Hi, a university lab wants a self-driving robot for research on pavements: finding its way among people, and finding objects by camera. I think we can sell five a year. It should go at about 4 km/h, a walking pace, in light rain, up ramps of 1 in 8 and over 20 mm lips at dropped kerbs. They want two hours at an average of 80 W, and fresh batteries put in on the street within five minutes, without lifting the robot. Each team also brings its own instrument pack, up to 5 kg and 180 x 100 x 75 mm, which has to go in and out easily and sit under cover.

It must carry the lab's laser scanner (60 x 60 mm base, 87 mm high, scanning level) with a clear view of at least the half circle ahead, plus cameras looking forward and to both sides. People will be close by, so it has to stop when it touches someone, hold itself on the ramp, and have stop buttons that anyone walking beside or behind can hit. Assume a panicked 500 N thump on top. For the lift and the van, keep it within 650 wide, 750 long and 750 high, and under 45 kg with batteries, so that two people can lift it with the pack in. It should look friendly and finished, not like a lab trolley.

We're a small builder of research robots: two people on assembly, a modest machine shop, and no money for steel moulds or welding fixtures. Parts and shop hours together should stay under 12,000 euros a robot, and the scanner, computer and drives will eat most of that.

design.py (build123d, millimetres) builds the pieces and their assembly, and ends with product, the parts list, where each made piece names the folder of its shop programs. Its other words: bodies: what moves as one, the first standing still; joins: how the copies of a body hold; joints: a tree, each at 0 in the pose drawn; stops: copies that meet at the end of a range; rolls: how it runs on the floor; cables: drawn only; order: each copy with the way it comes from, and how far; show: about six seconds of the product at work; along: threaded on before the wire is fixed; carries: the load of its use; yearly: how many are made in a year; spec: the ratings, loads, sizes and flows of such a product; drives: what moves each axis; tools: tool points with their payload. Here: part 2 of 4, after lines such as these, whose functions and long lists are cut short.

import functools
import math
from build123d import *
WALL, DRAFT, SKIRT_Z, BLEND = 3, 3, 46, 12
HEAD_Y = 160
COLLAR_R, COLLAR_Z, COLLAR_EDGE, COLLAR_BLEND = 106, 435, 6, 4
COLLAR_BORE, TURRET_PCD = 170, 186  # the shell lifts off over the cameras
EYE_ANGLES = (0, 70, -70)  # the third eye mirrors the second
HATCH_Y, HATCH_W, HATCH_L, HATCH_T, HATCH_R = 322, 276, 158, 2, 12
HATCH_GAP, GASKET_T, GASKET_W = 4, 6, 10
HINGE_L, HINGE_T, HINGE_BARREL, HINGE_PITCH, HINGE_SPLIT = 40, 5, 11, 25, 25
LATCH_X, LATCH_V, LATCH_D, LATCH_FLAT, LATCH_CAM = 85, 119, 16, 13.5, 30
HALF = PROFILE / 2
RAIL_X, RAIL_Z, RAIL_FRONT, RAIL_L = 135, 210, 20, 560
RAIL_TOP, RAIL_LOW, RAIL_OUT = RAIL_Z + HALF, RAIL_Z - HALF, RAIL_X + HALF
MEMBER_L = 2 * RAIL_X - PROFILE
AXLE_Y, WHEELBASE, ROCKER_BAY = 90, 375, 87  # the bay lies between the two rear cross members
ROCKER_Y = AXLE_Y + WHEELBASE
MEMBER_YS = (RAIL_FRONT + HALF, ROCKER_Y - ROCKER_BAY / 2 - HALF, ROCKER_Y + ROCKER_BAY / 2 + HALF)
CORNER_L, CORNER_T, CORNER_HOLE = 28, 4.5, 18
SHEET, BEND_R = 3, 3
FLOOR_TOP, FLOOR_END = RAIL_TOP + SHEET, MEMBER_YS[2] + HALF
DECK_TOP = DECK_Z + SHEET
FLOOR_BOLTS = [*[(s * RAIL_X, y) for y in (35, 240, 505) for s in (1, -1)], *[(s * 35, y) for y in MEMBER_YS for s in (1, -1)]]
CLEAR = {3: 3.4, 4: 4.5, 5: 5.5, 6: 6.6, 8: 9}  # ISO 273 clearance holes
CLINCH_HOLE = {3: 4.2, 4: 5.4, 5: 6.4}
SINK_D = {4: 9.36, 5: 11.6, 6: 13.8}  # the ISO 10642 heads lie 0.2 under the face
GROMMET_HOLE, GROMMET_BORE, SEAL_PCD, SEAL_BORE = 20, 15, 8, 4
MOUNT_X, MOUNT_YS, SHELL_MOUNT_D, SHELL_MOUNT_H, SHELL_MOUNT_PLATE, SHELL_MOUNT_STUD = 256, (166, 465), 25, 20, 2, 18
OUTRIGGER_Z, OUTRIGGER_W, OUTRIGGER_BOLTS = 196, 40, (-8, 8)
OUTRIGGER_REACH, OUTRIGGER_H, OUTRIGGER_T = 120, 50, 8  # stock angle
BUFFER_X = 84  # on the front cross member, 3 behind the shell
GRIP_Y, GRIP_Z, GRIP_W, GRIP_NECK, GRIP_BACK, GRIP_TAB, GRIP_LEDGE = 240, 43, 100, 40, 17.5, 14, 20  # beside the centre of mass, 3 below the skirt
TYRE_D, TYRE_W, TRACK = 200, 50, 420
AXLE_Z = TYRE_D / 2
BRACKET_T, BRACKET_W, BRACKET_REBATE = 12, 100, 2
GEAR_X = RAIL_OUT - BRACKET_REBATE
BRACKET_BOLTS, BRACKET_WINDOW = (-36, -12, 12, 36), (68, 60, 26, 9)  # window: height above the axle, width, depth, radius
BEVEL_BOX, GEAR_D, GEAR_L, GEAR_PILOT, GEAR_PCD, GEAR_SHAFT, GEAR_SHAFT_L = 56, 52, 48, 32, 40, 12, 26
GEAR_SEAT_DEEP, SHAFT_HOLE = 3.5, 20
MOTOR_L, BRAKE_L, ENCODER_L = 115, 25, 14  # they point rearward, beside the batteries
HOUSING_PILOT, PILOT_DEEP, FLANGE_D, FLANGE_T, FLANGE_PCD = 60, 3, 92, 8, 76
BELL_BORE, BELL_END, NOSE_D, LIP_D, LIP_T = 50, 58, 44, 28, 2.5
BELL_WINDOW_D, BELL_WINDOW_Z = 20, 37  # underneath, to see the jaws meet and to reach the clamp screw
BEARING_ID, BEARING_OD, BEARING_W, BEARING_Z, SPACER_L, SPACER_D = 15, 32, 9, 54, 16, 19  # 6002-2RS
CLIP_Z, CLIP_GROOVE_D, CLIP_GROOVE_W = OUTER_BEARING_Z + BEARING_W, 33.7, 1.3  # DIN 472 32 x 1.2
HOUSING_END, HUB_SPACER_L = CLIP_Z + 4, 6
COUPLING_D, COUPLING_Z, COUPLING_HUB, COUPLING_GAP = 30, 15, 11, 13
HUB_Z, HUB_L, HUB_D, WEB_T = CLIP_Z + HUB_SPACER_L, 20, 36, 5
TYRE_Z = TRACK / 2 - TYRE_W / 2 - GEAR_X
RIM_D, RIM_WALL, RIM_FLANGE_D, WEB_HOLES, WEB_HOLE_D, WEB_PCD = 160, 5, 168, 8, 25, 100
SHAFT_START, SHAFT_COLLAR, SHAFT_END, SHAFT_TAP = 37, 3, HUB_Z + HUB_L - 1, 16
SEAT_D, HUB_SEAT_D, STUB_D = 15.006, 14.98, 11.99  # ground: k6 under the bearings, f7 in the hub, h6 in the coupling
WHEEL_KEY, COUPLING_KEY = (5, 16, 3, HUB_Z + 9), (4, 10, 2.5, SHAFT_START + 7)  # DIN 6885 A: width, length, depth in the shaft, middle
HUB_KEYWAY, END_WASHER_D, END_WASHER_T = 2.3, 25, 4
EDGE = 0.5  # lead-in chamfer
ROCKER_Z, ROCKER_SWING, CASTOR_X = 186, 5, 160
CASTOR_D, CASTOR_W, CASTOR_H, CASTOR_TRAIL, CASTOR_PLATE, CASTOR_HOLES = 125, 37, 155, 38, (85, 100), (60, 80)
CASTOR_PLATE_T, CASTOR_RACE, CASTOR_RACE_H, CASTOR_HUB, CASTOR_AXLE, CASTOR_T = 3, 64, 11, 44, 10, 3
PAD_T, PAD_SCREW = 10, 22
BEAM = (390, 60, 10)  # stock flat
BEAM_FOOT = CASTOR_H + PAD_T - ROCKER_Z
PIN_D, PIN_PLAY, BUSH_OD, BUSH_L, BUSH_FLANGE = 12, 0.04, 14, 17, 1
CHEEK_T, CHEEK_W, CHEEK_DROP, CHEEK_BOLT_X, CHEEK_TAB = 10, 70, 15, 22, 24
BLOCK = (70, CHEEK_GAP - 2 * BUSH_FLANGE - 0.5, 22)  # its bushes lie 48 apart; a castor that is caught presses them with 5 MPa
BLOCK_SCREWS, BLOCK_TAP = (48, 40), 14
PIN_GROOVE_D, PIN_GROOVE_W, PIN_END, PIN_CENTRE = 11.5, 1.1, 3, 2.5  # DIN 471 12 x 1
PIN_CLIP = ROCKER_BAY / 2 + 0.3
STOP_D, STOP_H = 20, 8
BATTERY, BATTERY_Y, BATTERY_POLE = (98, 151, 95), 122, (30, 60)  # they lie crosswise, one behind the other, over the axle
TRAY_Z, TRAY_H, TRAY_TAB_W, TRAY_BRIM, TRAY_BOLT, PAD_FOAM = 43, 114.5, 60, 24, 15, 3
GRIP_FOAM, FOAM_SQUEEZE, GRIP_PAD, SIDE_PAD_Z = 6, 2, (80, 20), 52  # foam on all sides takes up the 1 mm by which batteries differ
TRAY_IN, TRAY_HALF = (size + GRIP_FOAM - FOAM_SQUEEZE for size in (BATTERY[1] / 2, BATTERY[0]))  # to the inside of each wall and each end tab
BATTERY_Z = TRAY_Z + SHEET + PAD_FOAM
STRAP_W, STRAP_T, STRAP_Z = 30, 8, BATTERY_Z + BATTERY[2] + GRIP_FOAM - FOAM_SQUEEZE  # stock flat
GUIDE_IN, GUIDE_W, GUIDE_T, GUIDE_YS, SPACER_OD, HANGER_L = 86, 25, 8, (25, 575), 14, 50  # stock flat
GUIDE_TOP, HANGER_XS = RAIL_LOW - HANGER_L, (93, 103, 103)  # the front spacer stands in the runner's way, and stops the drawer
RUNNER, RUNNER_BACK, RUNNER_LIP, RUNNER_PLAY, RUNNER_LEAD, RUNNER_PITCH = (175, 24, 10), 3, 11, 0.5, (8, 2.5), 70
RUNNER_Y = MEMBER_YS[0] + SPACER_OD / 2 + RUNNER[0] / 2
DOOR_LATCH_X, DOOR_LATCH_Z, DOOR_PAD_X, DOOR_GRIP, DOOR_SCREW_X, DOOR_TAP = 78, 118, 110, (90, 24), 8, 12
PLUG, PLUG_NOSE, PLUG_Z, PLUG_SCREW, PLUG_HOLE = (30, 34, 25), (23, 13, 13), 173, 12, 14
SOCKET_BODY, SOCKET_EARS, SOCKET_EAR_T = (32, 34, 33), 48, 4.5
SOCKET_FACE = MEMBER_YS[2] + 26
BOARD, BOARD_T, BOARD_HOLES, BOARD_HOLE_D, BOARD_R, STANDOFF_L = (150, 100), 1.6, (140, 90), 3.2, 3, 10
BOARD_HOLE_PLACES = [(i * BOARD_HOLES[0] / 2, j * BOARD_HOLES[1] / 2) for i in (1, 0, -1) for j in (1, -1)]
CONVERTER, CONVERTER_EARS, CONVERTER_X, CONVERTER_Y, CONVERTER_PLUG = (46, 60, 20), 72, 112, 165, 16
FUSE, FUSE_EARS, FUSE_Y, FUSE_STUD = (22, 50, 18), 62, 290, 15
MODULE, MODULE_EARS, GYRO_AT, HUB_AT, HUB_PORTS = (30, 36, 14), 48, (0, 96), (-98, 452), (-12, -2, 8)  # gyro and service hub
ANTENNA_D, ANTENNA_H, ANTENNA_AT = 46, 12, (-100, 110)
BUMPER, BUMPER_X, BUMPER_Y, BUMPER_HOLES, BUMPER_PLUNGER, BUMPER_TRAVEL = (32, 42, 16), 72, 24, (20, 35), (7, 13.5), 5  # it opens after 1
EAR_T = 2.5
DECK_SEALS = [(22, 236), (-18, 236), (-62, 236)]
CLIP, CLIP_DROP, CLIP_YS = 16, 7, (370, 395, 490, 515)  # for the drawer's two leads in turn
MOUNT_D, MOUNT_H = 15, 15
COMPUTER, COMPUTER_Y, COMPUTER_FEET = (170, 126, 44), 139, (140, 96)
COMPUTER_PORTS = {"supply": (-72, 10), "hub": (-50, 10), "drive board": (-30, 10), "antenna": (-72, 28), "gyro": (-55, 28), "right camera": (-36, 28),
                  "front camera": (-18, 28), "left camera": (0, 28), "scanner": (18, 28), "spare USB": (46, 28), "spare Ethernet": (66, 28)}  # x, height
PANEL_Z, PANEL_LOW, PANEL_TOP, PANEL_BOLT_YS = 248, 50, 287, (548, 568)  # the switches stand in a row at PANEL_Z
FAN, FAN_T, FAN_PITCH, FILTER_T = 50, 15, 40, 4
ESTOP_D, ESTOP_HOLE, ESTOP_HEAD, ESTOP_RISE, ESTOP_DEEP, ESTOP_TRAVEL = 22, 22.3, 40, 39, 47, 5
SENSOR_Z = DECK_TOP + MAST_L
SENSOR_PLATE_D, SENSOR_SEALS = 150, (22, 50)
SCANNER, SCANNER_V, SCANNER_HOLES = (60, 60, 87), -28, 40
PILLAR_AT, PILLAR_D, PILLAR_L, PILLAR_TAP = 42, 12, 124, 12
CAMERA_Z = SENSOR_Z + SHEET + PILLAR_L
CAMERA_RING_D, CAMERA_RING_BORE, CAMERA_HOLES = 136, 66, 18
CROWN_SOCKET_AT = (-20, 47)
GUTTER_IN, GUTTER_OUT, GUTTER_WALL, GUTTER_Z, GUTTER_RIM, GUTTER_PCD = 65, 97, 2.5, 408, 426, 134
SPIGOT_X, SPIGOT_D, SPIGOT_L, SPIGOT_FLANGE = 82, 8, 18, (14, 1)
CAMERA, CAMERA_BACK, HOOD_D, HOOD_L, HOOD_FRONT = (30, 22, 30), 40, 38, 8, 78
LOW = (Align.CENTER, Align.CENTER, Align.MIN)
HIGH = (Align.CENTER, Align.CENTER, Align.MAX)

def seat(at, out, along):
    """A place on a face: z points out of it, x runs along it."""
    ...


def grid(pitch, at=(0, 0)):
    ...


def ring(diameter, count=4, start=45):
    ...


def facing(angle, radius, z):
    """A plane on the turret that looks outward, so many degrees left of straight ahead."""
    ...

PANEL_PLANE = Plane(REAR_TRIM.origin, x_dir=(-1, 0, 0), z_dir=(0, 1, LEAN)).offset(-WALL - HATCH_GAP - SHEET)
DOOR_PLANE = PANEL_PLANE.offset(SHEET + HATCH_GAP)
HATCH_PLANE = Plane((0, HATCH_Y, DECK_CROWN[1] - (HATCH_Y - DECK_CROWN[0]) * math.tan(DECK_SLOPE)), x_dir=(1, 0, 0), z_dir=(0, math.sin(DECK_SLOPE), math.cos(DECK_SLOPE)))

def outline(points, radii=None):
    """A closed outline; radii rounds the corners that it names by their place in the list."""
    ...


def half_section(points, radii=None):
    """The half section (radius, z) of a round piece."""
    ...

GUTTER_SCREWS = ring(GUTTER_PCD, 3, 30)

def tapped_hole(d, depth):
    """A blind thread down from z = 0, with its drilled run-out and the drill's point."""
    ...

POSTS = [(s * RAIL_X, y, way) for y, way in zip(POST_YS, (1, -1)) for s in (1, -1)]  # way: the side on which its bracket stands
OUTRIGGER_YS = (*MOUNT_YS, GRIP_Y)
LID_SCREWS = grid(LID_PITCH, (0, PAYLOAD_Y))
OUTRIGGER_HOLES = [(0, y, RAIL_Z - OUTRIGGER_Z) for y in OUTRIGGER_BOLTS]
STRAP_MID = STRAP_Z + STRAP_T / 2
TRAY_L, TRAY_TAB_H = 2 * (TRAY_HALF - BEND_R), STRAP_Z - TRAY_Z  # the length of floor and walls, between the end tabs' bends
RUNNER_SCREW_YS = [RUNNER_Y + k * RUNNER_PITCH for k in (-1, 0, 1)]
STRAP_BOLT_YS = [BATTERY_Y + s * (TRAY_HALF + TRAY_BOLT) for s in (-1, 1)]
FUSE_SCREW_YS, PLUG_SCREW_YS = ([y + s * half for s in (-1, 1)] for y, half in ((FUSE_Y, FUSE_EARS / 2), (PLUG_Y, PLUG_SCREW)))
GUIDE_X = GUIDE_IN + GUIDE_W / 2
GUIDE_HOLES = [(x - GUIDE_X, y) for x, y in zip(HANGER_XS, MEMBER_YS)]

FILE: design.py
def make_drawer_guide():
    """The left one; the right one is the same bar turned over."""
    with BuildPart() as guide:
        with Locations((0, GUIDE_YS[0], 0)):
            Box(GUIDE_W, GUIDE_YS[1] - GUIDE_YS[0], GUIDE_T, align=(Align.CENTER, Align.MIN, Align.CENTER))
        with Locations(*GUIDE_HOLES):
            Hole(CLEAR[6] / 2)
    return guide.part


def foam(width, length, thickness):
    with BuildPart() as pad:
        with BuildSketch():
            RectangleRounded(width, length, 3)
        extrude(amount=thickness)
    return pad.part


def make_tray_pad():
    return foam(2 * (TRAY_IN - BEND_R - 1), TRAY_L - 2, PAD_FOAM)


def make_grip_pad():
    """Drawn at its free thickness; the batteries squeeze it against the tray or the strap, the door against the rear panel."""
    return foam(*GRIP_PAD, GRIP_FOAM)


def make_board():
    with BuildPart() as board:
        with BuildSketch():
            RectangleRounded(*BOARD, BOARD_R)
            with Locations(*BOARD_HOLE_PLACES):
                Circle(BOARD_HOLE_D / 2, mode=Mode.SUBTRACT)
        extrude(amount=BOARD_T)
    return board.part


def make_drive_board():
    return make_board()


def make_power_board():
    return make_board()


# ================================================================ drive unit: z runs outward along the axle, y is up
BRACKET_TOP, BRACKET_LEDGE = FLOOR_TOP + 5 - AXLE_Z, RAIL_LOW - AXLE_Z


def bracket_outline():
    with BuildSketch() as flat:
        Circle(BRACKET_W / 2)
        Rectangle(BRACKET_W, BRACKET_TOP, align=(Align.CENTER, Align.MIN))
        fillet(flat.vertices().group_by(Axis.Y)[-1], 5)
    return flat.sketch


def bracket_window():
    with BuildSketch() as flat:
        with Locations((0, BRACKET_WINDOW[0])):
            RectangleRounded(*BRACKET_WINDOW[1:])
    return flat.sketch


def make_motor_bracket():
    """Hangs from the rail, which rests on its ledge. Gearhead and bearing housing are centred in it from opposite sides."""
    with BuildPart() as bracket:
        extrude(bracket_outline(), BRACKET_T)
        extrude(bracket_window(), BRACKET_T, mode=Mode.SUBTRACT)
        with Locations((0, BRACKET_LEDGE)):
            Box(BRACKET_W, BRACKET_TOP - BRACKET_LEDGE, BRACKET_REBATE, align=(Align.CENTER, Align.MIN, Align.MIN), mode=Mode.SUBTRACT)
        with Locations((0, 0, BRACKET_T)):
            CounterBoreHole(SHAFT_HOLE / 2, HOUSING_PILOT / 2, PILOT_DEEP)
        Cylinder(GEAR_PILOT / 2, GEAR_SEAT_DEEP, align=LOW, mode=Mode.SUBTRACT)
        mouths = bracket.edges().filter_by(GeomType.CIRCLE)
        chamfer([e for e in mouths if (round(2 * e.radius), round(e.arc_center.Z)) in ((GEAR_PILOT, 0), (HOUSING_PILOT, BRACKET_T))], EDGE)
        for diameter, places in ((CLEAR[5], ring(GEAR_PCD)), (6, ring(FLANGE_PCD)), (CLEAR[6], [(x, RAIL_Z - AXLE_Z) for x in BRACKET_BOLTS])):
            with Locations(*places):
                Hole(diameter / 2)
    return bracket.part


# Half sections of the turned pieces, (radius, z), as the lathe meets them.
HOUSING_START, HOUSING_SPIGOT_R = BRACKET_T - PILOT_DEEP + EDGE, HOUSING_PILOT / 2 - 0.02
HOUSING_SPIGOT = [(HOUSING_SPIGOT_R - EDGE, HOUSING_START), (HOUSING_SPIGOT_R, HOUSING_START + EDGE), (HOUSING_SPIGOT_R, BRACKET_T),
                  (FLANGE_D / 2 - EDGE, BRACKET_T), (FLANGE_D / 2, BRACKET_T + EDGE), (FLANGE_D / 2, BRACKET_T + FLANGE_T - EDGE)]
HOUSING_NOSE = [(NOSE_D / 2 - 1, HOUSING_END), (NOSE_D / 2, HOUSING_END - 1), (NOSE_D / 2, BELL_END + 4), (HOUSING_PILOT / 2, BELL_END - 4),
                (HOUSING_PILOT / 2, BRACKET_T + FLANGE_T), (FLANGE_D / 2 - EDGE, BRACKET_T + FLANGE_T), (FLANGE_D / 2, BRACKET_T + FLANGE_T - EDGE)]
HOUSING_BELL = [(BELL_BORE / 2 + EDGE, HOUSING_START), (BELL_BORE / 2, HOUSING_START + EDGE), (BELL_BORE / 2, BEARING_Z - LIP_T - 3),
                (BELL_BORE / 2 - 3, BEARING_Z - LIP_T), (LIP_D / 2, BEARING_Z - LIP_T)]
HOUSING_SEAT = [(BEARING_OD / 2 + EDGE, HOUSING_END), (BEARING_OD / 2, HOUSING_END - EDGE), (BEARING_OD / 2, BEARING_Z), (LIP_D / 2, BEARING_Z)]


def make_bearing_housing():
    """A bell over the coupling, and a nose with one H7 seat for both bearings."""
    with BuildPart() as housing:
        revolve(half_section(HOUSING_SPIGOT + HOUSING_NOSE[-2::-1] + HOUSING_SEAT + HOUSING_BELL[::-1]), Axis.Z)
        with Locations((0, 0, CLIP_Z)):
            Cylinder(CLIP_GROOVE_D / 2, CLIP_GROOVE_W, align=LOW, mode=Mode.SUBTRACT)
        with Locations(*ring(FLANGE_PCD)):
            Hole(CLEAR[6] / 2)
        with Locations(Location((0, 0, BELL_WINDOW_Z), (90, 0, 0))):
            Cylinder(BELL_WINDOW_D / 2, HOUSING_PILOT, align=LOW, mode=Mode.SUBTRACT)
    return housing.part


SHAFT_STUB = [(STUB_D / 2 - EDGE, SHAFT_START), (STUB_D / 2, SHAFT_START + EDGE), (STUB_D / 2, BEARING_Z - SHAFT_COLLAR), (SPACER_D / 2, BEARING_Z - SHAFT_COLLAR)]
SHAFT_SEATS = [(HUB_SEAT_D / 2 - EDGE, SHAFT_END), (HUB_SEAT_D / 2, SHAFT_END - EDGE), (HUB_SEAT_D / 2, CLIP_Z + 1), (SEAT_D / 2, CLIP_Z),
               (SEAT_D / 2, BEARING_Z), (SPACER_D / 2, BEARING_Z)]
KEYWAYS = ((WHEEL_KEY, BEARING_ID), (COUPLING_KEY, GEAR_SHAFT))


def key_seat(key, shaft):
    """The floor of a keyway, on top of the shaft."""
    return seat((0, shaft / 2 - key[2], key[3]), (0, 1, 0), (0, 0, 1))


def make_wheel_shaft():
    with BuildPart() as shaft:
        revolve(half_section([(0, SHAFT_START), *SHAFT_STUB, *SHAFT_SEATS[::-1], (0, SHAFT_END)]), Axis.Z)
        with Locations((0, 0, SHAFT_END)):
            add(tapped_hole(6, SHAFT_TAP), mode=Mode.SUBTRACT)
        for key, diameter in KEYWAYS:
            with BuildSketch(Plane(key_seat(key, diameter))):
                SlotOverall(key[1], key[0])
            extrude(amount=key[0], mode=Mode.SUBTRACT)
    return shaft.part


SPACER_BORE = BEARING_ID + 0.2


def spacer(length):
    with BuildPart() as sleeve:
        Cylinder(SPACER_D / 2, length, align=LOW)
        Hole(SPACER_BORE / 2)
    return sleeve.part


def make_bearing_spacer():
    return spacer(SPACER_L)


def make_hub_spacer():
    return spacer(HUB_SPACER_L)


HUB_RIM = [(RIM_D / 2 - 1, TYRE_Z), (RIM_D / 2, TYRE_Z + 2), (RIM_D / 2, TYRE_Z + TYRE_W), (RIM_FLANGE_D / 2 - 1, TYRE_Z + TYRE_W), (RIM_FLANGE_D / 2, TYRE_Z + TYRE_W + 1)]
HUB_DISH = [(RIM_D / 2 - RIM_WALL + 1, TYRE_Z), (RIM_D / 2 - RIM_WALL, TYRE_Z + 1), (RIM_D / 2 - RIM_WALL, HUB_Z - 4), (RIM_D / 2 - RIM_WALL - 4, HUB_Z)]
HUB_FACE = [(HUB_D / 2 - 1, HUB_Z + HUB_L), (HUB_D / 2, HUB_Z + HUB_L - 1), (HUB_D / 2, HUB_Z + WEB_T + 4), (HUB_D / 2 + 4, HUB_Z + WEB_T),
            (RIM_FLANGE_D / 2 - 8, HUB_Z + WEB_T), (RIM_FLANGE_D / 2, HUB_Z + WEB_T - 8)]


def make_wheel_hub():
    """A dish that reaches back over the housing, so that the tyre runs between the two bearings."""
    bore = [(BEARING_ID / 2, HUB_Z + HUB_L), (BEARING_ID / 2, HUB_Z + EDGE), (BEARING_ID / 2 + EDGE, HUB_Z)]
    with BuildPart() as hub:
        revolve(half_section(HUB_RIM + HUB_FACE[::-1] + bore + HUB_DISH[::-1]), Axis.Z)
        with Locations(*ring(WEB_PCD, WEB_HOLES, 0)):
            Hole(WEB_HOLE_D / 2)
        with Locations((0, 0, HUB_Z)):
            Box(WHEEL_KEY[0], BEARING_ID / 2 + HUB_KEYWAY, HUB_L, align=(Align.CENTER, Align.MIN, Align.MIN), mode=Mode.SUBTRACT)
    return hub.part


def make_wheel_washer():
    """Bridges the hub's bore, so that the end screw clamps hub, spacers and inner rings."""
    with BuildPart() as washer:
        Cylinder(END_WASHER_D / 2, END_WASHER_T, align=LOW)
        chamfer(washer.edges().sort_by(Axis.Z)[-1], 2 * EDGE)
        Hole(CLEAR[6] / 2)
    return washer.part


# ================================================================ rocker: the origin is the pivot
PAD_SCREW_XS = [s * CASTOR_X + h * PAD_SCREW for s in (1, -1) for h in (1, -1)]


def make_rocker_beam():
    with BuildPart() as beam:
        with Locations((0, 0, BEAM_FOOT)):
            Box(*BEAM, align=LOW)
        for diameter, places in ((CLEAR[6], grid(BLOCK_SCREWS)), (6, [(x, 0) for x in PAD_SCREW_XS])):
            with Locations(*places):
                Hole(diameter / 2)
    return beam.part


def make_pivot_block():
    with BuildPart() as block:
        Box(*BLOCK)
        with Locations(Rot(90, 0, 0)):
            Hole(BUSH_OD / 2)
        chamfer(block.edges(Select.LAST).filter_by(GeomType.CIRCLE), EDGE)
        with Locations(*[Location((x, y, -BLOCK[2] / 2), (180, 0, 0)) for x, y in grid(BLOCK_SCREWS)]):
            add(tapped_hole(6, BLOCK_TAP), mode=Mode.SUBTRACT)
    return block.part


CHEEK_BOLTS = [(s * CHEEK_BOLT_X, RAIL_Z - ROCKER_Z) for s in (1, -1)]


def cheek_outline():
    top = RAIL_TOP - ROCKER_Z
    side = [(CHEEK_DROP, -CHEEK_DROP), (CHEEK_W / 2, RAIL_LOW - ROCKER_Z), (CHEEK_W / 2, top), (CHEEK_TAB / 2, top), (CHEEK_TAB / 2, top + SHEET)]
    return outline(side + [(-x, y) for x, y in reversed(side)], {k: 4 for k in (0, 1, 2, 7, 8, 9)})


def make_rocker_cheek():
    """Screwed to a cross member; its shoulders bear under the floor plate, and its tab stands in a slot there."""
    with BuildPart() as cheek:
        extrude(cheek_outline(), CHEEK_T, dir=(0, 0, 1))
        Hole(PIN_D / 2)
        chamfer(cheek.edges(Select.LAST).filter_by(GeomType.CIRCLE), EDGE)
        with Locations(*CHEEK_BOLTS):
            Hole(CLEAR[6] / 2)
        with Locations(Location((0, 0, CHEEK_T / 2), (90, 0, 0))):
            Cylinder(2.5, CHEEK_DROP, align=LOW, mode=Mode.SUBTRACT)  # M5 set screw
    return cheek.part


PIN_HALF = PIN_CLIP + PIN_GROOVE_W + PIN_END


def make_rocker_pin():
    with BuildPart() as pin:
        Cylinder((PIN_D - PIN_PLAY) / 2, 2 * PIN_HALF)
        chamfer(pin.edges().filter_by(GeomType.CIRCLE), EDGE)
        with BuildSketch(Plane.XY.offset(PIN_CLIP), Plane.XY.offset(-PIN_CLIP - PIN_GROOVE_W)):
            Circle(PIN_D)
            Circle(PIN_GROOVE_D / 2, mode=Mode.SUBTRACT)
        extrude(amount=PIN_GROOVE_W, mode=Mode.SUBTRACT)
        with Locations((0, 0, PIN_HALF)):  # centre hole, 60 degrees
            Cone(0, PIN_CENTRE * math.tan(math.radians(30)), PIN_CENTRE, align=HIGH, mode=Mode.SUBTRACT)
    return pin.part


def castor_pad_outline():
    with BuildSketch() as flat:
        RectangleRounded(CASTOR_PLATE[0], CASTOR_PLATE[1] + 4, 8)
    return flat.sketch


def make_castor_pad():
    with BuildPart() as pad:
        extrude(castor_pad_outline(), PAD_T)
        with GridLocations(*CASTOR_HOLES, 2, 2):
            Hole(CLEAR[8] / 2)
        with Locations(*[Location((s * PAD_SCREW, 0, 0), (180, 0, 0)) for s in (1, -1)]):
            CounterSinkHole(CLEAR[6] / 2, SINK_D[6] / 2, counter_sink_angle=90)
    return pad.part


# ================================================================ bought: fasteners
KEY_AF = {3: 2.5, 4: 3, 5: 4, 6: 5, 8: 6}
SMALL_KEY_AF = {3: 2, 4: 2.5, 5: 3, 6: 4, 8: 5}


def screw(head, d, length, key, socket):
    """A screw from the half section of its head, which ends on top."""
    top = head[-1][1]
    with BuildPart() as part:
        revolve(half_section([(0, -length), (0.4 * d, -length), (d / 2, 0.1 * d - length), *head, (0, top)]), Axis.Z)
        with BuildSketch(Plane.XY.offset(top)):
            RegularPolygon(key / 2, 6, major_radius=False)
        extrude(amount=-socket, mode=Mode.SUBTRACT)
    return part.part


@functools.cache
def cap_screw(d, length):  # ISO 4762
    r = {3: 5.5, 4: 7, 5: 8.5, 6: 10}[d] / 2
    return screw([(d / 2, 0), (r, 0), (r, 0.9 * d), (0.9 * r, d)], d, length, KEY_AF[d], 0.55 * d)


@functools.cache
def button_screw(d, length):  # ISO 7380
    r, h = {3: 5.7, 4: 7.6, 5: 9.5, 6: 10.5, 8: 14}[d] / 2, 0.55 * d
    return screw([(d / 2, 0), (r, 0), (r, 0.15 * h), (0.85 * r, 0.55 * h), (0.6 * r, 0.88 * h), (0.45 * r, h)], d, length, SMALL_KEY_AF[d], 0.6 * h)


@functools.cache
def sunk_screw(d, length):  # ISO 10642
    return screw([(d / 2, -0.62 * d), (1.12 * d, 0)], d, length, SMALL_KEY_AF[d], 0.4 * d)


def set_screw(d, length):  # ISO 4026
    return screw([(d / 2, 0)], d, length, d / 2, 0.45 * d)


def bush(outside, bore, length, align=LOW):
    with BuildPart() as part:
        Cylinder(outside / 2, length, align=align)
        Hole(bore / 2)
    return part.part


def hex_nut(across, bore, height):
    with BuildPart() as nut:
        with BuildSketch():
            RegularPolygon(across / 2, 6, major_radius=False)
            Circle(bore / 2, mode=Mode.SUBTRACT)
        extrude(amount=height)
    return nut.part


def lock_nut(d):  # ISO 10511
    across, body, height = {4: (7, 3.2, 5), 6: (10, 5.2, 7), 8: (13, 6.8, 9.2)}[d]
    with BuildPart() as nut:
        add(hex_nut(across, d, body))
        add(bush(across - 0.6, d, height))
    return nut.part


def make_thumb_screw():  # DIN 464 M5 x 12, drawn without its knurl
    with BuildPart() as part:
        revolve(half_section([(0, -12), (2, -12), (2.5, -11.5), (2.5, 0), (5, 0), (5, 7.5), (10, 7.5), (10, 11.5), (0, 11.5)], {5: 1, 7: 0.5}), Axis.Z)
    return part.part


def clinch_nut(d, body):
    with BuildPart() as nut:
        Cylinder(body / 2, 2, align=LOW)
        Cylinder(CLINCH_HOLE[d] / 2, 0.9, align=HIGH)
        Hole(d / 2)
    return nut.part


def make_slot_nut():
    """Slide-in nut M6; its shoulders lie on z = 0 and the slot runs along x."""
    with BuildPart() as nut:  # drawn without the sprung ball that keeps it where it is pushed
        extrude(Plane.YZ * outline([(-7, 0), (-7, -2.4), (-5.2, -4.2), (5.2, -4.2), (7, -2.4), (7, 0)]), 7, both=True)
        Box(14, 7.8, 1.6, align=LOW)
        Hole(3)
    return nut.part


def make_corner_bracket():
    """Die-cast gusset for profile 30; its legs lie on z = 0 and x = 0."""
    with BuildPart() as bracket:
        side = [(0, 0), (CORNER_L, 0), (CORNER_L, CORNER_T), (CORNER_T, CORNER_L), (0, CORNER_L)]
        extrude(Plane.XZ * outline(side), CORNER_L / 2, both=True)
        with Locations((CORNER_T, 0, CORNER_T)):
            Box(CORNER_L, CORNER_L - 6, CORNER_L, align=(Align.MIN, Align.CENTER, Align.MIN), mode=Mode.SUBTRACT)
        with Locations(Pos(CORNER_HOLE, 0, 0), Location((0, 0, CORNER_HOLE), (0, 90, 0))):
            Cylinder(CLEAR[6] / 2, 2 * CORNER_T, mode=Mode.SUBTRACT)
    return bracket.part


def make_key(key):  # DIN 6885 A
    with BuildPart() as part:
        with BuildSketch():
            SlotOverall(key[1], key[0])
        extrude(amount=key[0])
    return part.part


def make_pin_circlip():  # DIN 471 12 x 1
    with BuildPart() as clip:
        with BuildSketch():
            with Locations((0, 0.4)):
                Circle(PIN_GROOVE_D / 2 + 1.4)
            with Locations((0, -7)):
                RectangleRounded(10, 4, 1)
            Circle(PIN_GROOVE_D / 2, mode=Mode.SUBTRACT)
            Rectangle(3.3, PIN_D, align=(Align.CENTER, Align.MAX), mode=Mode.SUBTRACT)
            with Locations((3.3, -7), (-3.3, -7)):
                Circle(0.85, mode=Mode.SUBTRACT)
        extrude(amount=1)
    return clip.part


def make_housing_circlip():  # DIN 472 32 x 1.2
    with BuildPart() as clip:
        with BuildSketch():
            Circle(CLIP_GROOVE_D / 2)
            with Locations((0, -0.6)):
                Circle(CLIP_GROOVE_D / 2 - 2.6, mode=Mode.SUBTRACT)
            with Locations((5.8, -12.6), (-5.8, -12.6)):
                Circle(2.5)
                Circle(1.25, mode=Mode.SUBTRACT)
            Rectangle(6.4, BEARING_OD, align=(Align.CENTER, Align.MAX), mode=Mode.SUBTRACT)
        extrude(amount=1.2)
    return clip.part


def make_flanged_bush():
    with BuildPart() as part:
        Cylinder(BUSH_OD / 2, BUSH_L - BUSH_FLANGE, align=HIGH)
        Cylinder(10, BUSH_FLANGE, align=LOW)
        Hole(PIN_D / 2)
    return part.part


def make_cable_clip():
    """Stuck on at z = 0; the lead runs along y."""
    with BuildPart() as clip:
        Box(CLIP, CLIP, 2, align=LOW)
        Box(9, 6, CLIP_DROP + 4.5, align=LOW)
        fillet(clip.edges().filter_by(Axis.Y).group_by(Axis.Z)[-1], 4)
        with Locations(Location((0, 0, CLIP_DROP), (90, 0, 0))):
            Cylinder(2.5, CLIP, mode=Mode.SUBTRACT)
        with Locations((0, 0, CLIP_DROP)):
            Box(3, CLIP, 5, align=LOW, mode=Mode.SUBTRACT)
    return clip.part


def grommet(bore, places):
    with BuildPart() as part:
        with Locations((0, 0, 1), (0, 0, -SHEET - 1)):
            Cylinder(12.5, 2)
        fillet(part.edges().filter_by(GeomType.CIRCLE), 0.8)
        Cylinder(GROMMET_HOLE / 2, SHEET, align=HIGH)
        with Locations(*places):
            Hole(bore / 2)
    return part.part


SEAL_WAYS = ring(SEAL_PCD, 3, 90)  # middle, right, left


def make_drain_spigot():
    flange, thick = SPIGOT_FLANGE
    with BuildPart() as spigot:
        Cylinder(flange / 2, thick, align=LOW)
        Cylinder(SPIGOT_D / 2, SPIGOT_L, align=HIGH)
        Hole(SPIGOT_D / 2 - 1)
    return spigot.part


MOUNT_PLATE, MOUNT_TAP, MOUNT_STUD, STOP_STUD = 1.5, 6, 10, 8


def make_mount_foot():
    with BuildPart() as plate:
        Cylinder(MOUNT_D / 2 - 0.3, MOUNT_PLATE, align=LOW)
        Cylinder(3.1, MOUNT_TAP + 1, align=LOW)
        Cylinder(2, MOUNT_TAP, align=LOW, mode=Mode.SUBTRACT)
    return plate.part


def make_mount_rubber():
    with BuildPart() as rubber:
        with Locations((0, 0, MOUNT_H / 2)):
            Cylinder(MOUNT_D / 2, MOUNT_H - 2 * MOUNT_PLATE)
        Cylinder(3.12, MOUNT_TAP + 1.02, align=LOW, mode=Mode.SUBTRACT)
    return rubber.part


def stud_plate(diameter, z, thickness, thread, stud):
    with BuildPart() as plate:
        with Locations((0, 0, z)):
            Cylinder(diameter / 2 - 0.3, thickness, align=HIGH)
            Cylinder(thread / 2, stud, align=LOW)
    return plate.part


def make_shell_mount_rubber():
    with BuildPart() as rubber:
        with Locations((0, 0, SHELL_MOUNT_H / 2)):
            Cylinder(SHELL_MOUNT_D / 2, SHELL_MOUNT_H - 2 * SHELL_MOUNT_PLATE)
    return rubber.part


def make_stop_rubber():
    with BuildPart() as rubber:
        with Locations((0, 0, -2)):
            Cylinder(STOP_D / 2, STOP_H - 2, align=HIGH)
    return rubber.part


# ================================================================ bought: drive
MOTOR_END, BRAKE_END = -GEAR_L - MOTOR_L, -GEAR_L - MOTOR_L - BRAKE_L  # along the motor's axis, from the back of the bevel box
LEAD_ZS = {"motor": MOTOR_END + 10, "brake": MOTOR_END - BRAKE_L / 2, "encoder": BRAKE_END - ENCODER_L / 2}
LEAD_H = 30  # top of each socket, above the axle


def make_gearhead():
    """A bevel box on the axle, with the planetary stages toward +x."""
    with BuildPart() as gearhead:
        Box(BEVEL_BOX, BEVEL_BOX, BEVEL_BOX, align=HIGH)
        chamfer(gearhead.edges().filter_by(Axis.Z), 3)
        with Locations(Location((BEVEL_BOX / 2 - 3, 0, -BEVEL_BOX / 2), (0, 90, 0))):
            Cylinder(GEAR_D / 2, GEAR_L + 3, align=LOW)
        Cylinder(GEAR_PILOT / 2 - 0.015, 3, align=LOW)
        with Locations(*ring(GEAR_PCD)):
            Cylinder(2.5, 10, align=HIGH, mode=Mode.SUBTRACT)
        Cylinder(GEAR_SHAFT / 2 + 0.05, 24, mode=Mode.SUBTRACT)
    return gearhead.part


def motor_stage(diameter, top, length, lead):
    """One can of the gearmotor, with the keyed socket of its lead on top."""
    with BuildPart() as can:
        with Locations((0, 0, top)):
            Cylinder(diameter / 2, length, align=HIGH)
        chamfer(can.edges().filter_by(GeomType.CIRCLE), 1)
        with Locations((0, LEAD_H, LEAD_ZS[lead])):
            Box(14, 12, 9, align=(Align.CENTER, Align.MAX, Align.CENTER))
    return can.part


def make_gear_shaft():
    with BuildPart() as shaft:
        with Locations((0, 0, GEAR_SHAFT_L)):
            Cylinder(STUB_D / 2, GEAR_SHAFT_L + 11.9, align=HIGH)
        with Locations(Rot(0, 0, 180) * key_seat((*COUPLING_KEY[:3], GEAR_SHAFT_L - 6), GEAR_SHAFT)):
            add(make_key(COUPLING_KEY))
    return shaft.part


JAWS, JAW_ANGLE, JAW_BORE = 3, 36, 14


def jaw_sketch(first, angle):
    spread = math.radians(angle / 2)
    with BuildSketch() as jaws:
        with PolarLocations(0, JAWS, first):
            add(outline([(0, 0), (COUPLING_D, -COUPLING_D * math.tan(spread)), (COUPLING_D, COUPLING_D * math.tan(spread))]))
        Circle(COUPLING_D / 2, mode=Mode.INTERSECT)
        Circle(JAW_BORE / 2, mode=Mode.SUBTRACT)
    return jaws.sketch


def make_coupling_hub():
    """Keyed, and slit for its clamp screw; the keyway is at -y."""
    with BuildPart() as hub:
        Cylinder(COUPLING_D / 2, COUPLING_HUB, align=LOW)
        extrude(Plane.XY.offset(COUPLING_HUB) * jaw_sketch(-90, JAW_ANGLE), COUPLING_GAP - 1)
        chamfer(hub.edges().group_by(Axis.Z)[-1].filter_by(GeomType.LINE), 1)
        Hole(GEAR_SHAFT / 2)
        Box(COUPLING_KEY[0], GEAR_SHAFT / 2 + 1.8, COUPLING_HUB, align=(Align.CENTER, Align.MAX, Align.MIN), mode=Mode.SUBTRACT)
        Box(1, COUPLING_D / 2, COUPLING_HUB, align=(Align.CENTER, Align.MIN, Align.MIN), mode=Mode.SUBTRACT)
        with Locations(Location((0, 10.5, COUPLING_HUB / 2), (0, 90, 0))):
            Cylinder(2, 8)
            with Locations((0, 0, 8)):
                Cylinder(2.8, 10, align=LOW, mode=Mode.SUBTRACT)
    return hub.part


def make_coupling_spider():
    with BuildPart() as spider:
        with BuildSketch():
            Circle(COUPLING_D / 2 - 0.1)
            add([jaw_sketch(first, JAW_ANGLE) for first in (-90, 90)], mode=Mode.SUBTRACT)
            Circle(GEAR_SHAFT / 2 + 0.2, mode=Mode.SUBTRACT)
        extrude(amount=COUPLING_GAP - 2)
    return spider.part


TREAD_BLOCKS, TREAD_DEEP = 24, 3


def make_tyre():
    bore, crown, half = RIM_D / 2 + 0.05, TYRE_D / 2, TYRE_W / 2
    with BuildPart() as tyre:
        revolve(half_section([(bore, -half), (crown, -half), (crown, half), (bore, half)], {1: 9, 2: 9}), Axis.Z)
        with PolarLocations(crown, TREAD_BLOCKS, 180 / TREAD_BLOCKS):
            with Locations((0, 0, half), (0, 0, -half)):
                Box(2 * TREAD_DEEP, 5, 0.7 * TYRE_W, mode=Mode.SUBTRACT)
    return tyre.part


CASTOR_AXLE_Z = CASTOR_D / 2 - CASTOR_H
FORK_TOP = -CASTOR_PLATE_T - CASTOR_RACE_H


def make_castor_plate():
    with BuildPart() as plate:
        with BuildSketch():
            RectangleRounded(*CASTOR_PLATE, 7.5)
            with GridLocations(*CASTOR_HOLES, 2, 2):
                Circle(CLEAR[8] / 2, mode=Mode.SUBTRACT)
        extrude(amount=-CASTOR_PLATE_T)
        rivet = FORK_TOP - CASTOR_T - 0.2  # upper race, king pin and its riveted end
        revolve(half_section([(0, -CASTOR_PLATE_T), (23, -CASTOR_PLATE_T), (29, FORK_TOP + 5.1), (6, FORK_TOP + 5.1), (6, rivet), (9, rivet), (6, rivet - 3), (0, rivet - 3)]), Axis.Z)
    return plate.part


def make_castor_fork():
    """The wheel trails at +y."""
    outside = CASTOR_HUB + 2 * CASTOR_T
    with BuildPart() as fork:
        with BuildSketch(Plane.XZ):
            with Locations((0, FORK_TOP - CASTOR_H)):
                RectangleRounded(outside, 2 * CASTOR_H, 2.5 * CASTOR_T)
                RectangleRounded(CASTOR_HUB, 2 * (CASTOR_H - CASTOR_T), 1.5 * CASTOR_T, mode=Mode.SUBTRACT)
        extrude(amount=CASTOR_D, both=True)
        with BuildSketch(Plane.YZ):
            race = CASTOR_RACE / 2
            add(outline([(-race, FORK_TOP), (-race, FORK_TOP - 12), (CASTOR_TRAIL - 5, CASTOR_AXLE_Z - 14), (CASTOR_TRAIL + 16, CASTOR_AXLE_Z - 14), (race, FORK_TOP)], {2: 12, 3: 10}))
        extrude(amount=CASTOR_D, both=True, mode=Mode.INTERSECT)
        with Locations((0, 0, FORK_TOP)):
            Cone(CASTOR_RACE / 2, 29, 5, align=LOW)
            Cylinder(6.1, 3 * CASTOR_RACE_H, mode=Mode.SUBTRACT)
        with Locations(Location((0, CASTOR_TRAIL, CASTOR_AXLE_Z), (0, 90, 0))):
            Cylinder(CASTOR_AXLE / 2, outside + 14)
            with Locations((0, 0, outside / 2), (0, 0, -outside / 2 - 6.5)):
                add(hex_nut(16, CASTOR_AXLE - 1, 6.5))
    return fork.part


def make_castor_wheel():
    bore, rim, half, hub = CASTOR_AXLE / 2 + 0.1, CASTOR_D / 2, CASTOR_W / 2, CASTOR_HUB / 2 - 0.2
    side = [(bore, hub), (11, hub), (11, 6), (rim - 19, 6), (rim - 19, half - 1), (rim - 14, half - 1), (rim - 14, half), (rim, half)]
    with BuildPart() as wheel:
        revolve(half_section(side + [(r, -z) for r, z in reversed(side)], {7: 5, 8: 5}), Axis.Z)
    return wheel.part


# ================================================================ bought: electrics
POLE_H, PLUG_H = 6, 6


def make_battery():
    with BuildPart() as battery:
        Box(*BATTERY, align=LOW)
        fillet(battery.edges().filter_by(Axis.Z), 3)
        with BuildSketch(Plane.XY.offset(BATTERY[2] - 14)):  # the lid's seam
            Rectangle(*BATTERY[:2])
            RectangleRounded(BATTERY[0] - 1, BATTERY[1] - 1, 3, mode=Mode.SUBTRACT)
        extrude(amount=1, mode=Mode.SUBTRACT)
        with Locations(*[(s * BATTERY_POLE[0], BATTERY_POLE[1], BATTERY[2]) for s in (1, -1)]):
            Box(10, 14, 2, align=LOW)
            Box(6.3, 2, POLE_H, align=LOW)
    return battery.part


def eared_box(size, ears, sockets, socket):
    """A potted module with a screw ear at each end, and its sockets or studs on top."""
    with BuildPart() as module:
        Box(*size, align=LOW)
        fillet(module.edges().filter_by(Axis.Z), 2)
        with BuildSketch():
            SlotCenterToCenter(ears, 12, rotation=90)
            with Locations((0, ears / 2), (0, -ears / 2)):
                Circle(CLEAR[4] / 2, mode=Mode.SUBTRACT)
        extrude(amount=EAR_T)
        with Locations(*[(0, y, size[2]) for y in sockets]):
            Box(*socket, PLUG_H, align=LOW)
    return module.part


def make_converter():
    with BuildPart() as converter:
        add(eared_box(CONVERTER, CONVERTER_EARS, (CONVERTER_PLUG, -CONVERTER_PLUG), (12, 8)))
        with Locations(*[(s * x, 0, CONVERTER[2]) for s in (1, -1) for x in (10, 14.5, 19)]):  # fins
            Box(2, CONVERTER[1], 10, mode=Mode.SUBTRACT)
    return converter.part


def make_fuse_holder():
    return eared_box(FUSE, FUSE_EARS, (FUSE_STUD, -FUSE_STUD), (8, 8))


def make_gyro():
    return eared_box(MODULE, MODULE_EARS, (0,), (10, 6))


def make_service_hub():
    return eared_box(MODULE, MODULE_EARS, HUB_PORTS, (15, 7))


def make_antenna():
    with BuildPart() as antenna:
        Cylinder(ANTENNA_D / 2, ANTENNA_H, align=LOW)
        fillet(antenna.edges().sort_by(Axis.Z)[-1], 4)
    return antenna.part


BUMPER_AXIS = Location((0, 0, BUMPER[2] / 2), (90, 0, 0))


def make_bumper_body():
    """Its plunger points toward -y."""
    with BuildPart() as body:
        Box(*BUMPER, align=(Align.CENTER, Align.MIN, Align.MIN))
        fillet(body.edges().filter_by(Axis.Z), 2)
        with Locations(*[(s * BUMPER_HOLES[0] / 2, BUMPER_HOLES[1]) for s in (1, -1)]):
            Hole(2.15)
        with Locations(BUMPER_AXIS):
            Cylinder(BUMPER_PLUNGER[0] / 2 + 0.05, 8 + BUMPER_TRAVEL, align=HIGH, mode=Mode.SUBTRACT)
    return body.part


def make_bumper_plunger():
    diameter, reach = BUMPER_PLUNGER
    with BuildPart() as plunger:
        with Locations(BUMPER_AXIS * Pos(0, 0, reach)):
            Cylinder(diameter / 2, reach + 8, align=HIGH)
        fillet(plunger.edges().sort_by(Axis.Y)[0], 2)
    return plunger.part


def make_drawer_plug():
    """It stands on the strap, with its nose toward -y; the leads come in from below."""
    width, reach, height = PLUG_NOSE
    with BuildPart() as plug:
        Box(*PLUG, align=LOW)
        with Locations((0, -PLUG[1] / 2, PLUG_Z - STRAP_Z - STRAP_T)):
            Box(width, reach, height, align=(Align.CENTER, Align.MAX, Align.CENTER))
        chamfer(plug.edges().group_by(Axis.Y)[0], 2)
        Cylinder(PLUG_HOLE / 2, 4, align=LOW, mode=Mode.SUBTRACT)
        with Locations((0, PLUG_SCREW), (0, -PLUG_SCREW)):
            Cylinder(2, 10, align=LOW, mode=Mode.SUBTRACT)
    return plug.part


def make_drawer_socket():
    """It hangs by its ears at z = 0, with its mouth toward +y."""
    face, (width, reach, height) = SOCKET_FACE - MEMBER_YS[2], PLUG_NOSE
    with BuildPart() as socket:
        with Locations((0, face, 0)):
            Box(*SOCKET_BODY, align=(Align.CENTER, Align.MAX, Align.MAX))
        with Locations((0, face, PLUG_Z - RAIL_LOW)):
            Box(width + 0.6, reach + 1, height + 0.6, align=(Align.CENTER, Align.MAX, Align.CENTER), mode=Mode.SUBTRACT)
        chamfer(socket.edges(Select.LAST).group_by(Axis.Y)[-1], 2)
        with BuildSketch():
            SlotCenterToCenter(SOCKET_EARS, 16)
            with GridLocations(SOCKET_EARS, 0, 2, 1):
                Circle(CLEAR[6] / 2, mode=Mode.SUBTRACT)
        extrude(amount=-SOCKET_EAR_T)
    return socket.part


def make_computer():
    with BuildPart() as computer:
        Box(*COMPUTER, align=LOW)
        fillet(computer.edges().filter_by(Axis.Z), 5)
        with Locations((0, 0, COMPUTER[2])):
            with GridLocations(10, 0, 15, 1):
                Box(6, COMPUTER[1], 12, mode=Mode.SUBTRACT)
        with Locations(*[(x, COMPUTER[1] / 2, z) for x, z in COMPUTER_PORTS.values()]):
            Box(13, 2, 7, mode=Mode.SUBTRACT)
        with Locations(*grid(COMPUTER_FEET)):
            Cylinder(2, MOUNT_STUD + 2, align=LOW, mode=Mode.SUBTRACT)
    return computer.part


SCANNER_BASE, SCANNER_LEAD = 42, 20


def make_scanner():
    """Its scan plane lies in the middle of the head's slot."""
    with BuildPart() as scanner:
        Box(*SCANNER[:2], SCANNER_BASE, align=LOW)
        fillet(scanner.edges().filter_by(Axis.Z), 5)
        top = SCANNER[2]
        revolve(half_section([(0, SCANNER_BASE), (27, SCANNER_BASE), (31, top - 8), (32, top - 8), (32, top), (0, top)], {4: 3}), Axis.Z)
        with GridLocations(SCANNER_HOLES, SCANNER_HOLES, 2, 2):
            Cylinder(1.5, 7, align=LOW, mode=Mode.SUBTRACT)
    return scanner.part


def make_camera():
    """It looks toward -y; the origin is on the turret's axis."""
    front = CAMERA_BACK + CAMERA[1]
    with BuildPart() as camera:
        with Locations((0, -CAMERA_BACK - CAMERA[1] / 2)):
            Box(*CAMERA, align=LOW)
            with GridLocations(CAMERA_HOLES, 0, 2, 1):
                Cylinder(1.5, 7, align=LOW, mode=Mode.SUBTRACT)
        with Locations(facing(0, front, CAMERA[2] / 2)):
            Cylinder(14, HOOD_FRONT - front, align=LOW)
        with Locations(facing(0, HOOD_FRONT, CAMERA[2] / 2)):
            Cylinder(HOOD_D / 2, HOOD_L, align=HIGH)
            Cone(LENS_D / 2, HOOD_D / 2 - 2, 3, align=HIGH, mode=Mode.SUBTRACT)
        with Locations(facing(0, HOOD_FRONT - 3, CAMERA[2] / 2)):  # the lens's rim lies behind a lip
            Cylinder(LENS_D / 2 + 1, LENS_RIM, align=HIGH, mode=Mode.SUBTRACT)
    return camera.part


LENS_D, LENS_RIM = 22, 1.5


def make_lens():
    with BuildPart() as lens:
        with BuildSketch(Plane.XZ):
            with BuildLine():
                Polyline((0, 2), (0, 0), (LENS_D / 2 - 0.1, 0))
                RadiusArc((LENS_D / 2 - 0.1, 0), (0, 2), -31)
            make_face()
        revolve(axis=Axis.Z)
        Cylinder(LENS_D / 2 + 0.95, LENS_RIM, align=HIGH)
    return lens.part


def make_stop_body():
    with BuildPart() as body:
        Cylinder(14.75, 11, align=LOW)
        Cylinder(ESTOP_D / 2, 13, align=HIGH)
        with Locations((0, 0, 11)):
            Cylinder(9.1, 2 * (ESTOP_TRAVEL + 1), mode=Mode.SUBTRACT)
    return body.part


def make_stop_head():
    with BuildPart() as head:
        stem, brim, rim = 9, ESTOP_RISE - 15, ESTOP_HEAD / 2
        revolve(half_section([(0, 10), (stem, 10), (stem, brim), (rim, brim), (rim, ESTOP_RISE), (0, ESTOP_RISE)], {3: 1.5, 4: 8}), Axis.Z)
    return head.part


def make_stop_contacts():
    with BuildPart() as contacts:
        with Locations((0, 0, -13)):
            Box(29.5, 29.5, 6, align=HIGH)
            with GridLocations(10, 0, 2, 1):
                Box(9.7, 38, ESTOP_DEEP - 13, align=HIGH)
            Box(2, 20, ESTOP_DEEP - 13, align=HIGH)
    return contacts.part


def panel_barrel(head, thread, length, deep, well, tabs):
    """The body of a panel part: head, threaded barrel, and behind it the block with its tabs."""
    with BuildPart() as body:
        Cylinder(head / 2, 2, align=LOW)
        Cylinder(thread / 2, length, align=HIGH)
        Cylinder(thread / 2 - 1, deep - 6, align=HIGH)
        with Locations((tabs, 0, 0), (-tabs, 0, 0)):
            Box(0.8, 4, deep, align=HIGH)
        with Locations((0, 0, 2)):
            Cylinder(well[0] / 2, well[1], align=HIGH, mode=Mode.SUBTRACT)
    return body.part


RESTART_DEEP, SWITCH_DEEP, CHARGER_DEEP = 33, 40, 22

def make_switch_body():
    with BuildPart() as body:
        add(panel_barrel(30, 19, 14, SWITCH_DEEP, (8.1, 8.1), 3.6))
        with Locations((0, 0, -6.1)):  # for the collar on the knob's stem
            Cylinder(6.1, 2.2, align=LOW, mode=Mode.SUBTRACT)
    return body.part


def make_switch_knob():
    with BuildPart() as knob:
        with Locations((0, 0, -6)):
            Cylinder(4, 9, align=LOW)
            Cylinder(6, 2, align=LOW)
        with Locations((0, 0, 2.2)):
            Cylinder(14, 4, align=LOW)
            Box(7, 32, 14, align=LOW)
        fillet(knob.edges().group_by(Axis.Z)[-1], 2)
    return knob.part


def round_socket(pins):
    with BuildPart() as socket:
        add(panel_barrel(19, 16, 12, CHARGER_DEEP, (13.2, 9), 3))
        with Locations(*[(x, y, -7) for x, y in ring(6, pins, 0)]):
            Cylinder(1, 7, align=LOW)
        with Locations((0, 6.2, -7)):  # key
            Box(2, 1.6, 8, align=LOW)
    return socket.part


def make_fan_frame():
    with BuildPart() as frame:
        with BuildSketch():
            RectangleRounded(FAN, FAN, 4)
            Circle(FAN / 2 - 1.4, mode=Mode.SUBTRACT)
            with GridLocations(FAN_PITCH, FAN_PITCH, 2, 2):
                Circle(2.15, mode=Mode.SUBTRACT)
        extrude(amount=FAN_T)
        Cylinder(12.5, 2.2, align=LOW)
        with PolarLocations(17.5, 3, 90):
            Box(13, 3.5, 2.2, align=LOW)
    return frame.part


def make_fan_rotor():
    with BuildPart() as rotor:
        with Locations((0, 0, 2.3)):
            Cylinder(12.5, FAN_T - 3, align=LOW)
        with PolarLocations(17, 7):
            with Locations(Location((0, 0, 8.3), (45, 0, 0))):
                Box(11, 12, 0.9)
    return rotor.part


def make_fan_filter():
    """A moulded guard that holds a foam pad."""
    with BuildPart() as guard:
        with BuildSketch():
            RectangleRounded(FAN, FAN, 4)
            with GridLocations(FAN_PITCH, FAN_PITCH, 2, 2):
                Circle(2.15, mode=Mode.SUBTRACT)
            for y in range(-18, 19, 6):
                with Locations((0, y)):
                    SlotOverall(2 * round(math.sqrt(22**2 - y**2)), 4, mode=Mode.SUBTRACT)
        extrude(amount=FILTER_T)
    return guard.part


# ================================================================ bought: hatch fittings
def hinge_leaf(side, low, high):
    """A leaf of a torque hinge on this side of the pin, which runs along x; its barrel reaches from low to high."""
    inner = HINGE_BARREL / 2 + 0.3
    with BuildPart() as leaf:
        with BuildSketch():
            with Locations((0, side * (HINGE_L / 2 + inner) / 2)):
                RectangleRounded(HINGE_L, HINGE_L / 2 - inner, 2)
            with Locations(((low + high) / 2, side * HINGE_BARREL / 2)):
                Rectangle(high - low, HINGE_BARREL)
        extrude(amount=HINGE_T)
        with Locations(Location(((low + high) / 2, 0, HINGE_BARREL / 2), (0, 90, 0))):
            Cylinder(HINGE_BARREL / 2, high - low)
            Cylinder(2.52, high - low, mode=Mode.SUBTRACT)
        with Locations(*[(s * HINGE_PITCH / 2, side * HINGE_PITCH / 2, HINGE_T) for s in (1, -1)]):
            CounterSinkHole(2.15, 4.48, counter_sink_angle=90)
    return leaf.part


def make_hinge_pin():
    with BuildPart() as pin:
        with Locations(Location((0, 0, HINGE_BARREL / 2), (0, 90, 0))):
            Cylinder(2.5, HINGE_L - 1)
    return pin.part


LATCH_GRIP = HATCH_T + HATCH_GAP + WALL  # from the hatch's face to the cam
LATCH_SQUARE, LATCH_TAP, CAM_W, CAM_T, CAM_RAMP, CAM_DROP = 6, 9, 13, 2, 10, 4.5


def make_latch_barrel():
    with BuildPart() as barrel:
        Cylinder(LATCH_D / 2, LATCH_GRIP - 0.2, align=HIGH)
        Box(LATCH_FLAT, LATCH_D, 2 * LATCH_GRIP, mode=Mode.INTERSECT)
        Cone(10, 9, 2, align=LOW)
        with Locations((0, 0, 2)):
            CounterBoreHole(5.55, 7.05, 1.6)
    return barrel.part


def make_latch_plug():
    with BuildPart() as plug:
        with Locations((0, 0, 2)):
            Cylinder(5.5, LATCH_GRIP + 2, align=HIGH)
            Cylinder(7, 1.5, align=HIGH)
            Box(2, 9, 4, mode=Mode.SUBTRACT)  # coin slot
        with Locations((0, 0, -LATCH_GRIP)):
            Box(LATCH_SQUARE, LATCH_SQUARE, CAM_T - 0.2, align=HIGH)
        with Locations((0, 0, -LATCH_GRIP - CAM_T)):
            Cylinder(2, LATCH_TAP, align=LOW, mode=Mode.SUBTRACT)
    return plug.part


def make_latch_cam():
    with BuildPart() as cam:
        with BuildSketch(Plane.XY.offset(-LATCH_GRIP)):
            Circle(CAM_W / 2)
            Rectangle(CAM_W, LATCH_CAM, align=(Align.CENTER, Align.MIN))
            Rectangle(LATCH_SQUARE + 0.05, LATCH_SQUARE + 0.05, mode=Mode.SUBTRACT)
        extrude(amount=-CAM_T)
        ramp = [(CAM_W / 2, 0), (CAM_W / 2 + CAM_RAMP, -CAM_DROP), (CAM_W / 2 + CAM_RAMP, -CAM_DROP - CAM_T), (CAM_W / 2, -CAM_T)]
        for side in (1, -1):  # the tip's edges are bent down, and draw the hatch on to its gasket
            extrude(Pos(0, LATCH_CAM, -LATCH_GRIP) * (Plane.XZ * outline([(side * x, z) for x, z in ramp])), LATCH_CAM / 2, dir=(0, -1, 0))
    return cam.part


# ================================================================ places
X, Y, Z = Vector(1, 0, 0), Vector(0, 1, 0), Vector(0, 0, 1)
FLIP = Rot(180, 0, 0)
SIDES = (1, -1)  # left, right


def up(places, height):
    return [place * Pos(0, 0, height) for place in places]


def under(places, depth=0):
    """The same places from the other side of a piece that thick."""
    return [place * Pos(0, 0, -depth) * FLIP for place in places]


def level(points, z):
    return [Pos(x, y, z) for x, y in points]


RAILS = [seat((s * RAIL_X, RAIL_FRONT, RAIL_Z), Y, X) for s in SIDES]
MEMBERS = [seat((-MEMBER_L / 2, y, RAIL_Z), X, Y) for y in MEMBER_YS]
# A corner bracket's first leg lies on the rail, its second on a cross member or post.
MEMBER_BRACES = [(0, 1), (1, -1), (2, 1)]  # member and side
MEMBER_CORNERS = [seat((s * MEMBER_L / 2, MEMBER_YS[k] + way * HALF, RAIL_Z), -s * X, way * Y) for k, way in MEMBER_BRACES for s in SIDES]
POST_CORNERS = [seat((x, y + way * HALF, FLOOR_TOP), Z, way * Y) for x, y, way in POSTS]
FIRST_LEG, SECOND_LEG = Pos(CORNER_HOLE, 0, 0), seat((0, 0, CORNER_HOLE), X, Z)
OUTRIGGERS = [seat((s * RAIL_OUT, y, OUTRIGGER_Z), Z, s * X) for s in SIDES for y in OUTRIGGER_YS]
DRIVES = [seat((s * GEAR_X, AXLE_Y, AXLE_Z), s * X, s * Y) for s in SIDES]
GEARHEADS = [seat(d.position, s * X, Y) for d, s in zip(DRIVES, SIDES)]
MOTORS = [seat((s * (GEAR_X - BEVEL_BOX / 2), AXLE_Y + BEVEL_BOX / 2, AXLE_Z), -Y, X) for s in SIDES]
ROCKER = Pos(0, ROCKER_Y, ROCKER_Z)
CHEEKS = [ROCKER * seat((0, -s * ROCKER_BAY / 2, 0), s * Y, -s * X) for s in SIDES]  # front, rear
TRAY = Pos(0, BATTERY_Y, TRAY_Z)
TURRET = Pos(0, HEAD_Y, 0)
HATCH, PANEL, DOOR = Location(HATCH_PLANE), Location(PANEL_PLANE), Location(DOOR_PLANE)
DRAWER_SOCKET = Pos(0, MEMBER_YS[2], RAIL_LOW)

# Seats on the profiles' faces, each with a slot nut behind it.
CORNER_SEATS = [c * SECOND_LEG for c in MEMBER_CORNERS + POST_CORNERS] + [c * FIRST_LEG for c in MEMBER_CORNERS]
POST_SEATS = [c * FIRST_LEG * Pos(0, 0, -SHEET) for c in POST_CORNERS]
FLOOR_SEATS = [seat((x, y, RAIL_TOP), Z, Y if abs(x) == RAIL_X else X) for x, y in FLOOR_BOLTS]
BRACKET_SEATS = [d * Pos(x, RAIL_Z - AXLE_Z, BRACKET_REBATE) for d in DRIVES for x in BRACKET_BOLTS]
OUTRIGGER_SEATS = [o * seat(hole, X, Y) for o in OUTRIGGERS for hole in OUTRIGGER_HOLES]
HANGER_SEATS = [seat((s * x, y, RAIL_LOW), -Z, X) for s in SIDES for x, y in zip(HANGER_XS, MEMBER_YS)]
SOCKET_SEATS = [DRAWER_SOCKET * seat((s * SOCKET_EARS / 2, 0, 0), -Z, X) for s in SIDES]
CHEEK_SEATS = [c * Pos(*bolt) for c in CHEEKS for bolt in CHEEK_BOLTS]
STOP_SEATS = [seat((s * RAIL_X, ROCKER_Y, RAIL_LOW), -Z, Y) for s in SIDES] + [seat((s * BUFFER_X, RAIL_FRONT, RAIL_Z), -Y, X) for s in SIDES]  # rocker, shell
PANEL_SEATS = [seat((s * RAIL_OUT, y, RAIL_Z), s * X, Y) for s in SIDES for y in PANEL_BOLT_YS]
NUT_SEATS = CORNER_SEATS + POST_SEATS + FLOOR_SEATS + BRACKET_SEATS + OUTRIGGER_SEATS + HANGER_SEATS + SOCKET_SEATS + CHEEK_SEATS + STOP_SEATS + PANEL_SEATS

SHELL_MOUNTS = [seat((s * MOUNT_X, y, OUTRIGGER_Z + OUTRIGGER_T), Z, s * X) for s in SIDES for y in MOUNT_YS]
GRIPS = [seat((s * MOUNT_X, GRIP_Y, OUTRIGGER_Z), Z, s * X) for s in SIDES]
MOUNTS = level(grid(COMPUTER_FEET, (0, COMPUTER_Y)), FLOOR_TOP)
LID_SEATS = level(LID_SCREWS, DECK_TOP)
BUMPERS = level([(s * BUMPER_X, BUMPER_Y) for s in SIDES], FLOOR_TOP)
CASTORS = [Pos(s * CASTOR_X, ROCKER_Y, CASTOR_H) for s in SIDES]
CASTOR_SEATS = [c * Pos(x, y) for c in CASTORS for x, y in grid(CASTOR_HOLES)]
CASTOR_AXLES = [c * seat((0, CASTOR_TRAIL, CASTOR_AXLE_Z), X, Y) for c in CASTORS]
BATTERY_YS = [BATTERY_Y - s * BATTERY[0] / 2 for s in SIDES]  # front, rear
BATTERIES = [Pos(0, y, BATTERY_Z) * Rot(0, 0, 90) for y in BATTERY_YS]
STRAP = Pos(0, 0, STRAP_MID)
STRAP_SEATS = level([(0, y) for y in STRAP_BOLT_YS], STRAP_Z)
FUSE_SEATS, PLUG_SEATS = (under(level([(0, y) for y in ys], STRAP_Z)) for ys in (FUSE_SCREW_YS, PLUG_SCREW_YS))
LEAD_APART = 7.2
CLIPS = under(level([(SIDES[k % 2] * LEAD_APART / 2, y) for k, y in enumerate(CLIP_YS)], STRAP_Z))
SIDE_PADS = [*[seat((s * TRAY_IN, y, TRAY_Z + SIDE_PAD_Z), -s * X, Y) for s in SIDES for y in BATTERY_YS], *[TRAY * seat((0, s * TRAY_HALF, SIDE_PAD_Z), -s * Y, Z) for s in SIDES]]
TOP_PADS = [seat((0, y, STRAP_Z), -Z, Y) for y in BATTERY_YS]
DOOR_PADS = [DOOR * seat((s * DOOR_PAD_X, DOOR_LATCH_Z - PANEL_Z, 0), -Z, Y) for s in SIDES]
RUNNERS = [seat((s * (TRAY_IN + SHEET), RUNNER_Y, GUIDE_TOP), s * X, s * Y) for s in SIDES]
RUNNER_SEATS = [r * Pos(y - RUNNER_Y, RUNNER_LIP / 2) for r in RUNNERS for y in RUNNER_SCREW_YS]
GUIDES = [seat((s * GUIDE_X, 0, GUIDE_TOP - GUIDE_T / 2), s * Z, s * X) for s in SIDES]
SEALS = level(DECK_SEALS, DECK_TOP) + level([(0, HEAD_Y + v) for v in SENSOR_SEALS], SENSOR_Z + SHEET)
GUTTER_SEATS = level([(x, HEAD_Y + y) for x, y in GUTTER_SCREWS], SENSOR_Z)
SPIGOT = TURRET * Pos(SPIGOT_X, 0, GUTTER_Z + SHEET - SPIGOT_FLANGE[1])
CROWN_SOCKET = TURRET * Pos(*CROWN_SOCKET_AT, CAMERA_Z + SHEET)
PILLARS = level([(s * PILLAR_AT, HEAD_Y + PILLAR_AT) for s in SIDES], SENSOR_Z + SHEET)
CAMERAS = [TURRET * Pos(0, 0, CAMERA_Z + SHEET) * Rot(0, 0, angle) for angle in EYE_ANGLES]
HEAD_SEATS = under(level([(x, HEAD_Y + y) for x, y in ring(TURRET_PCD)], COLLAR_Z))
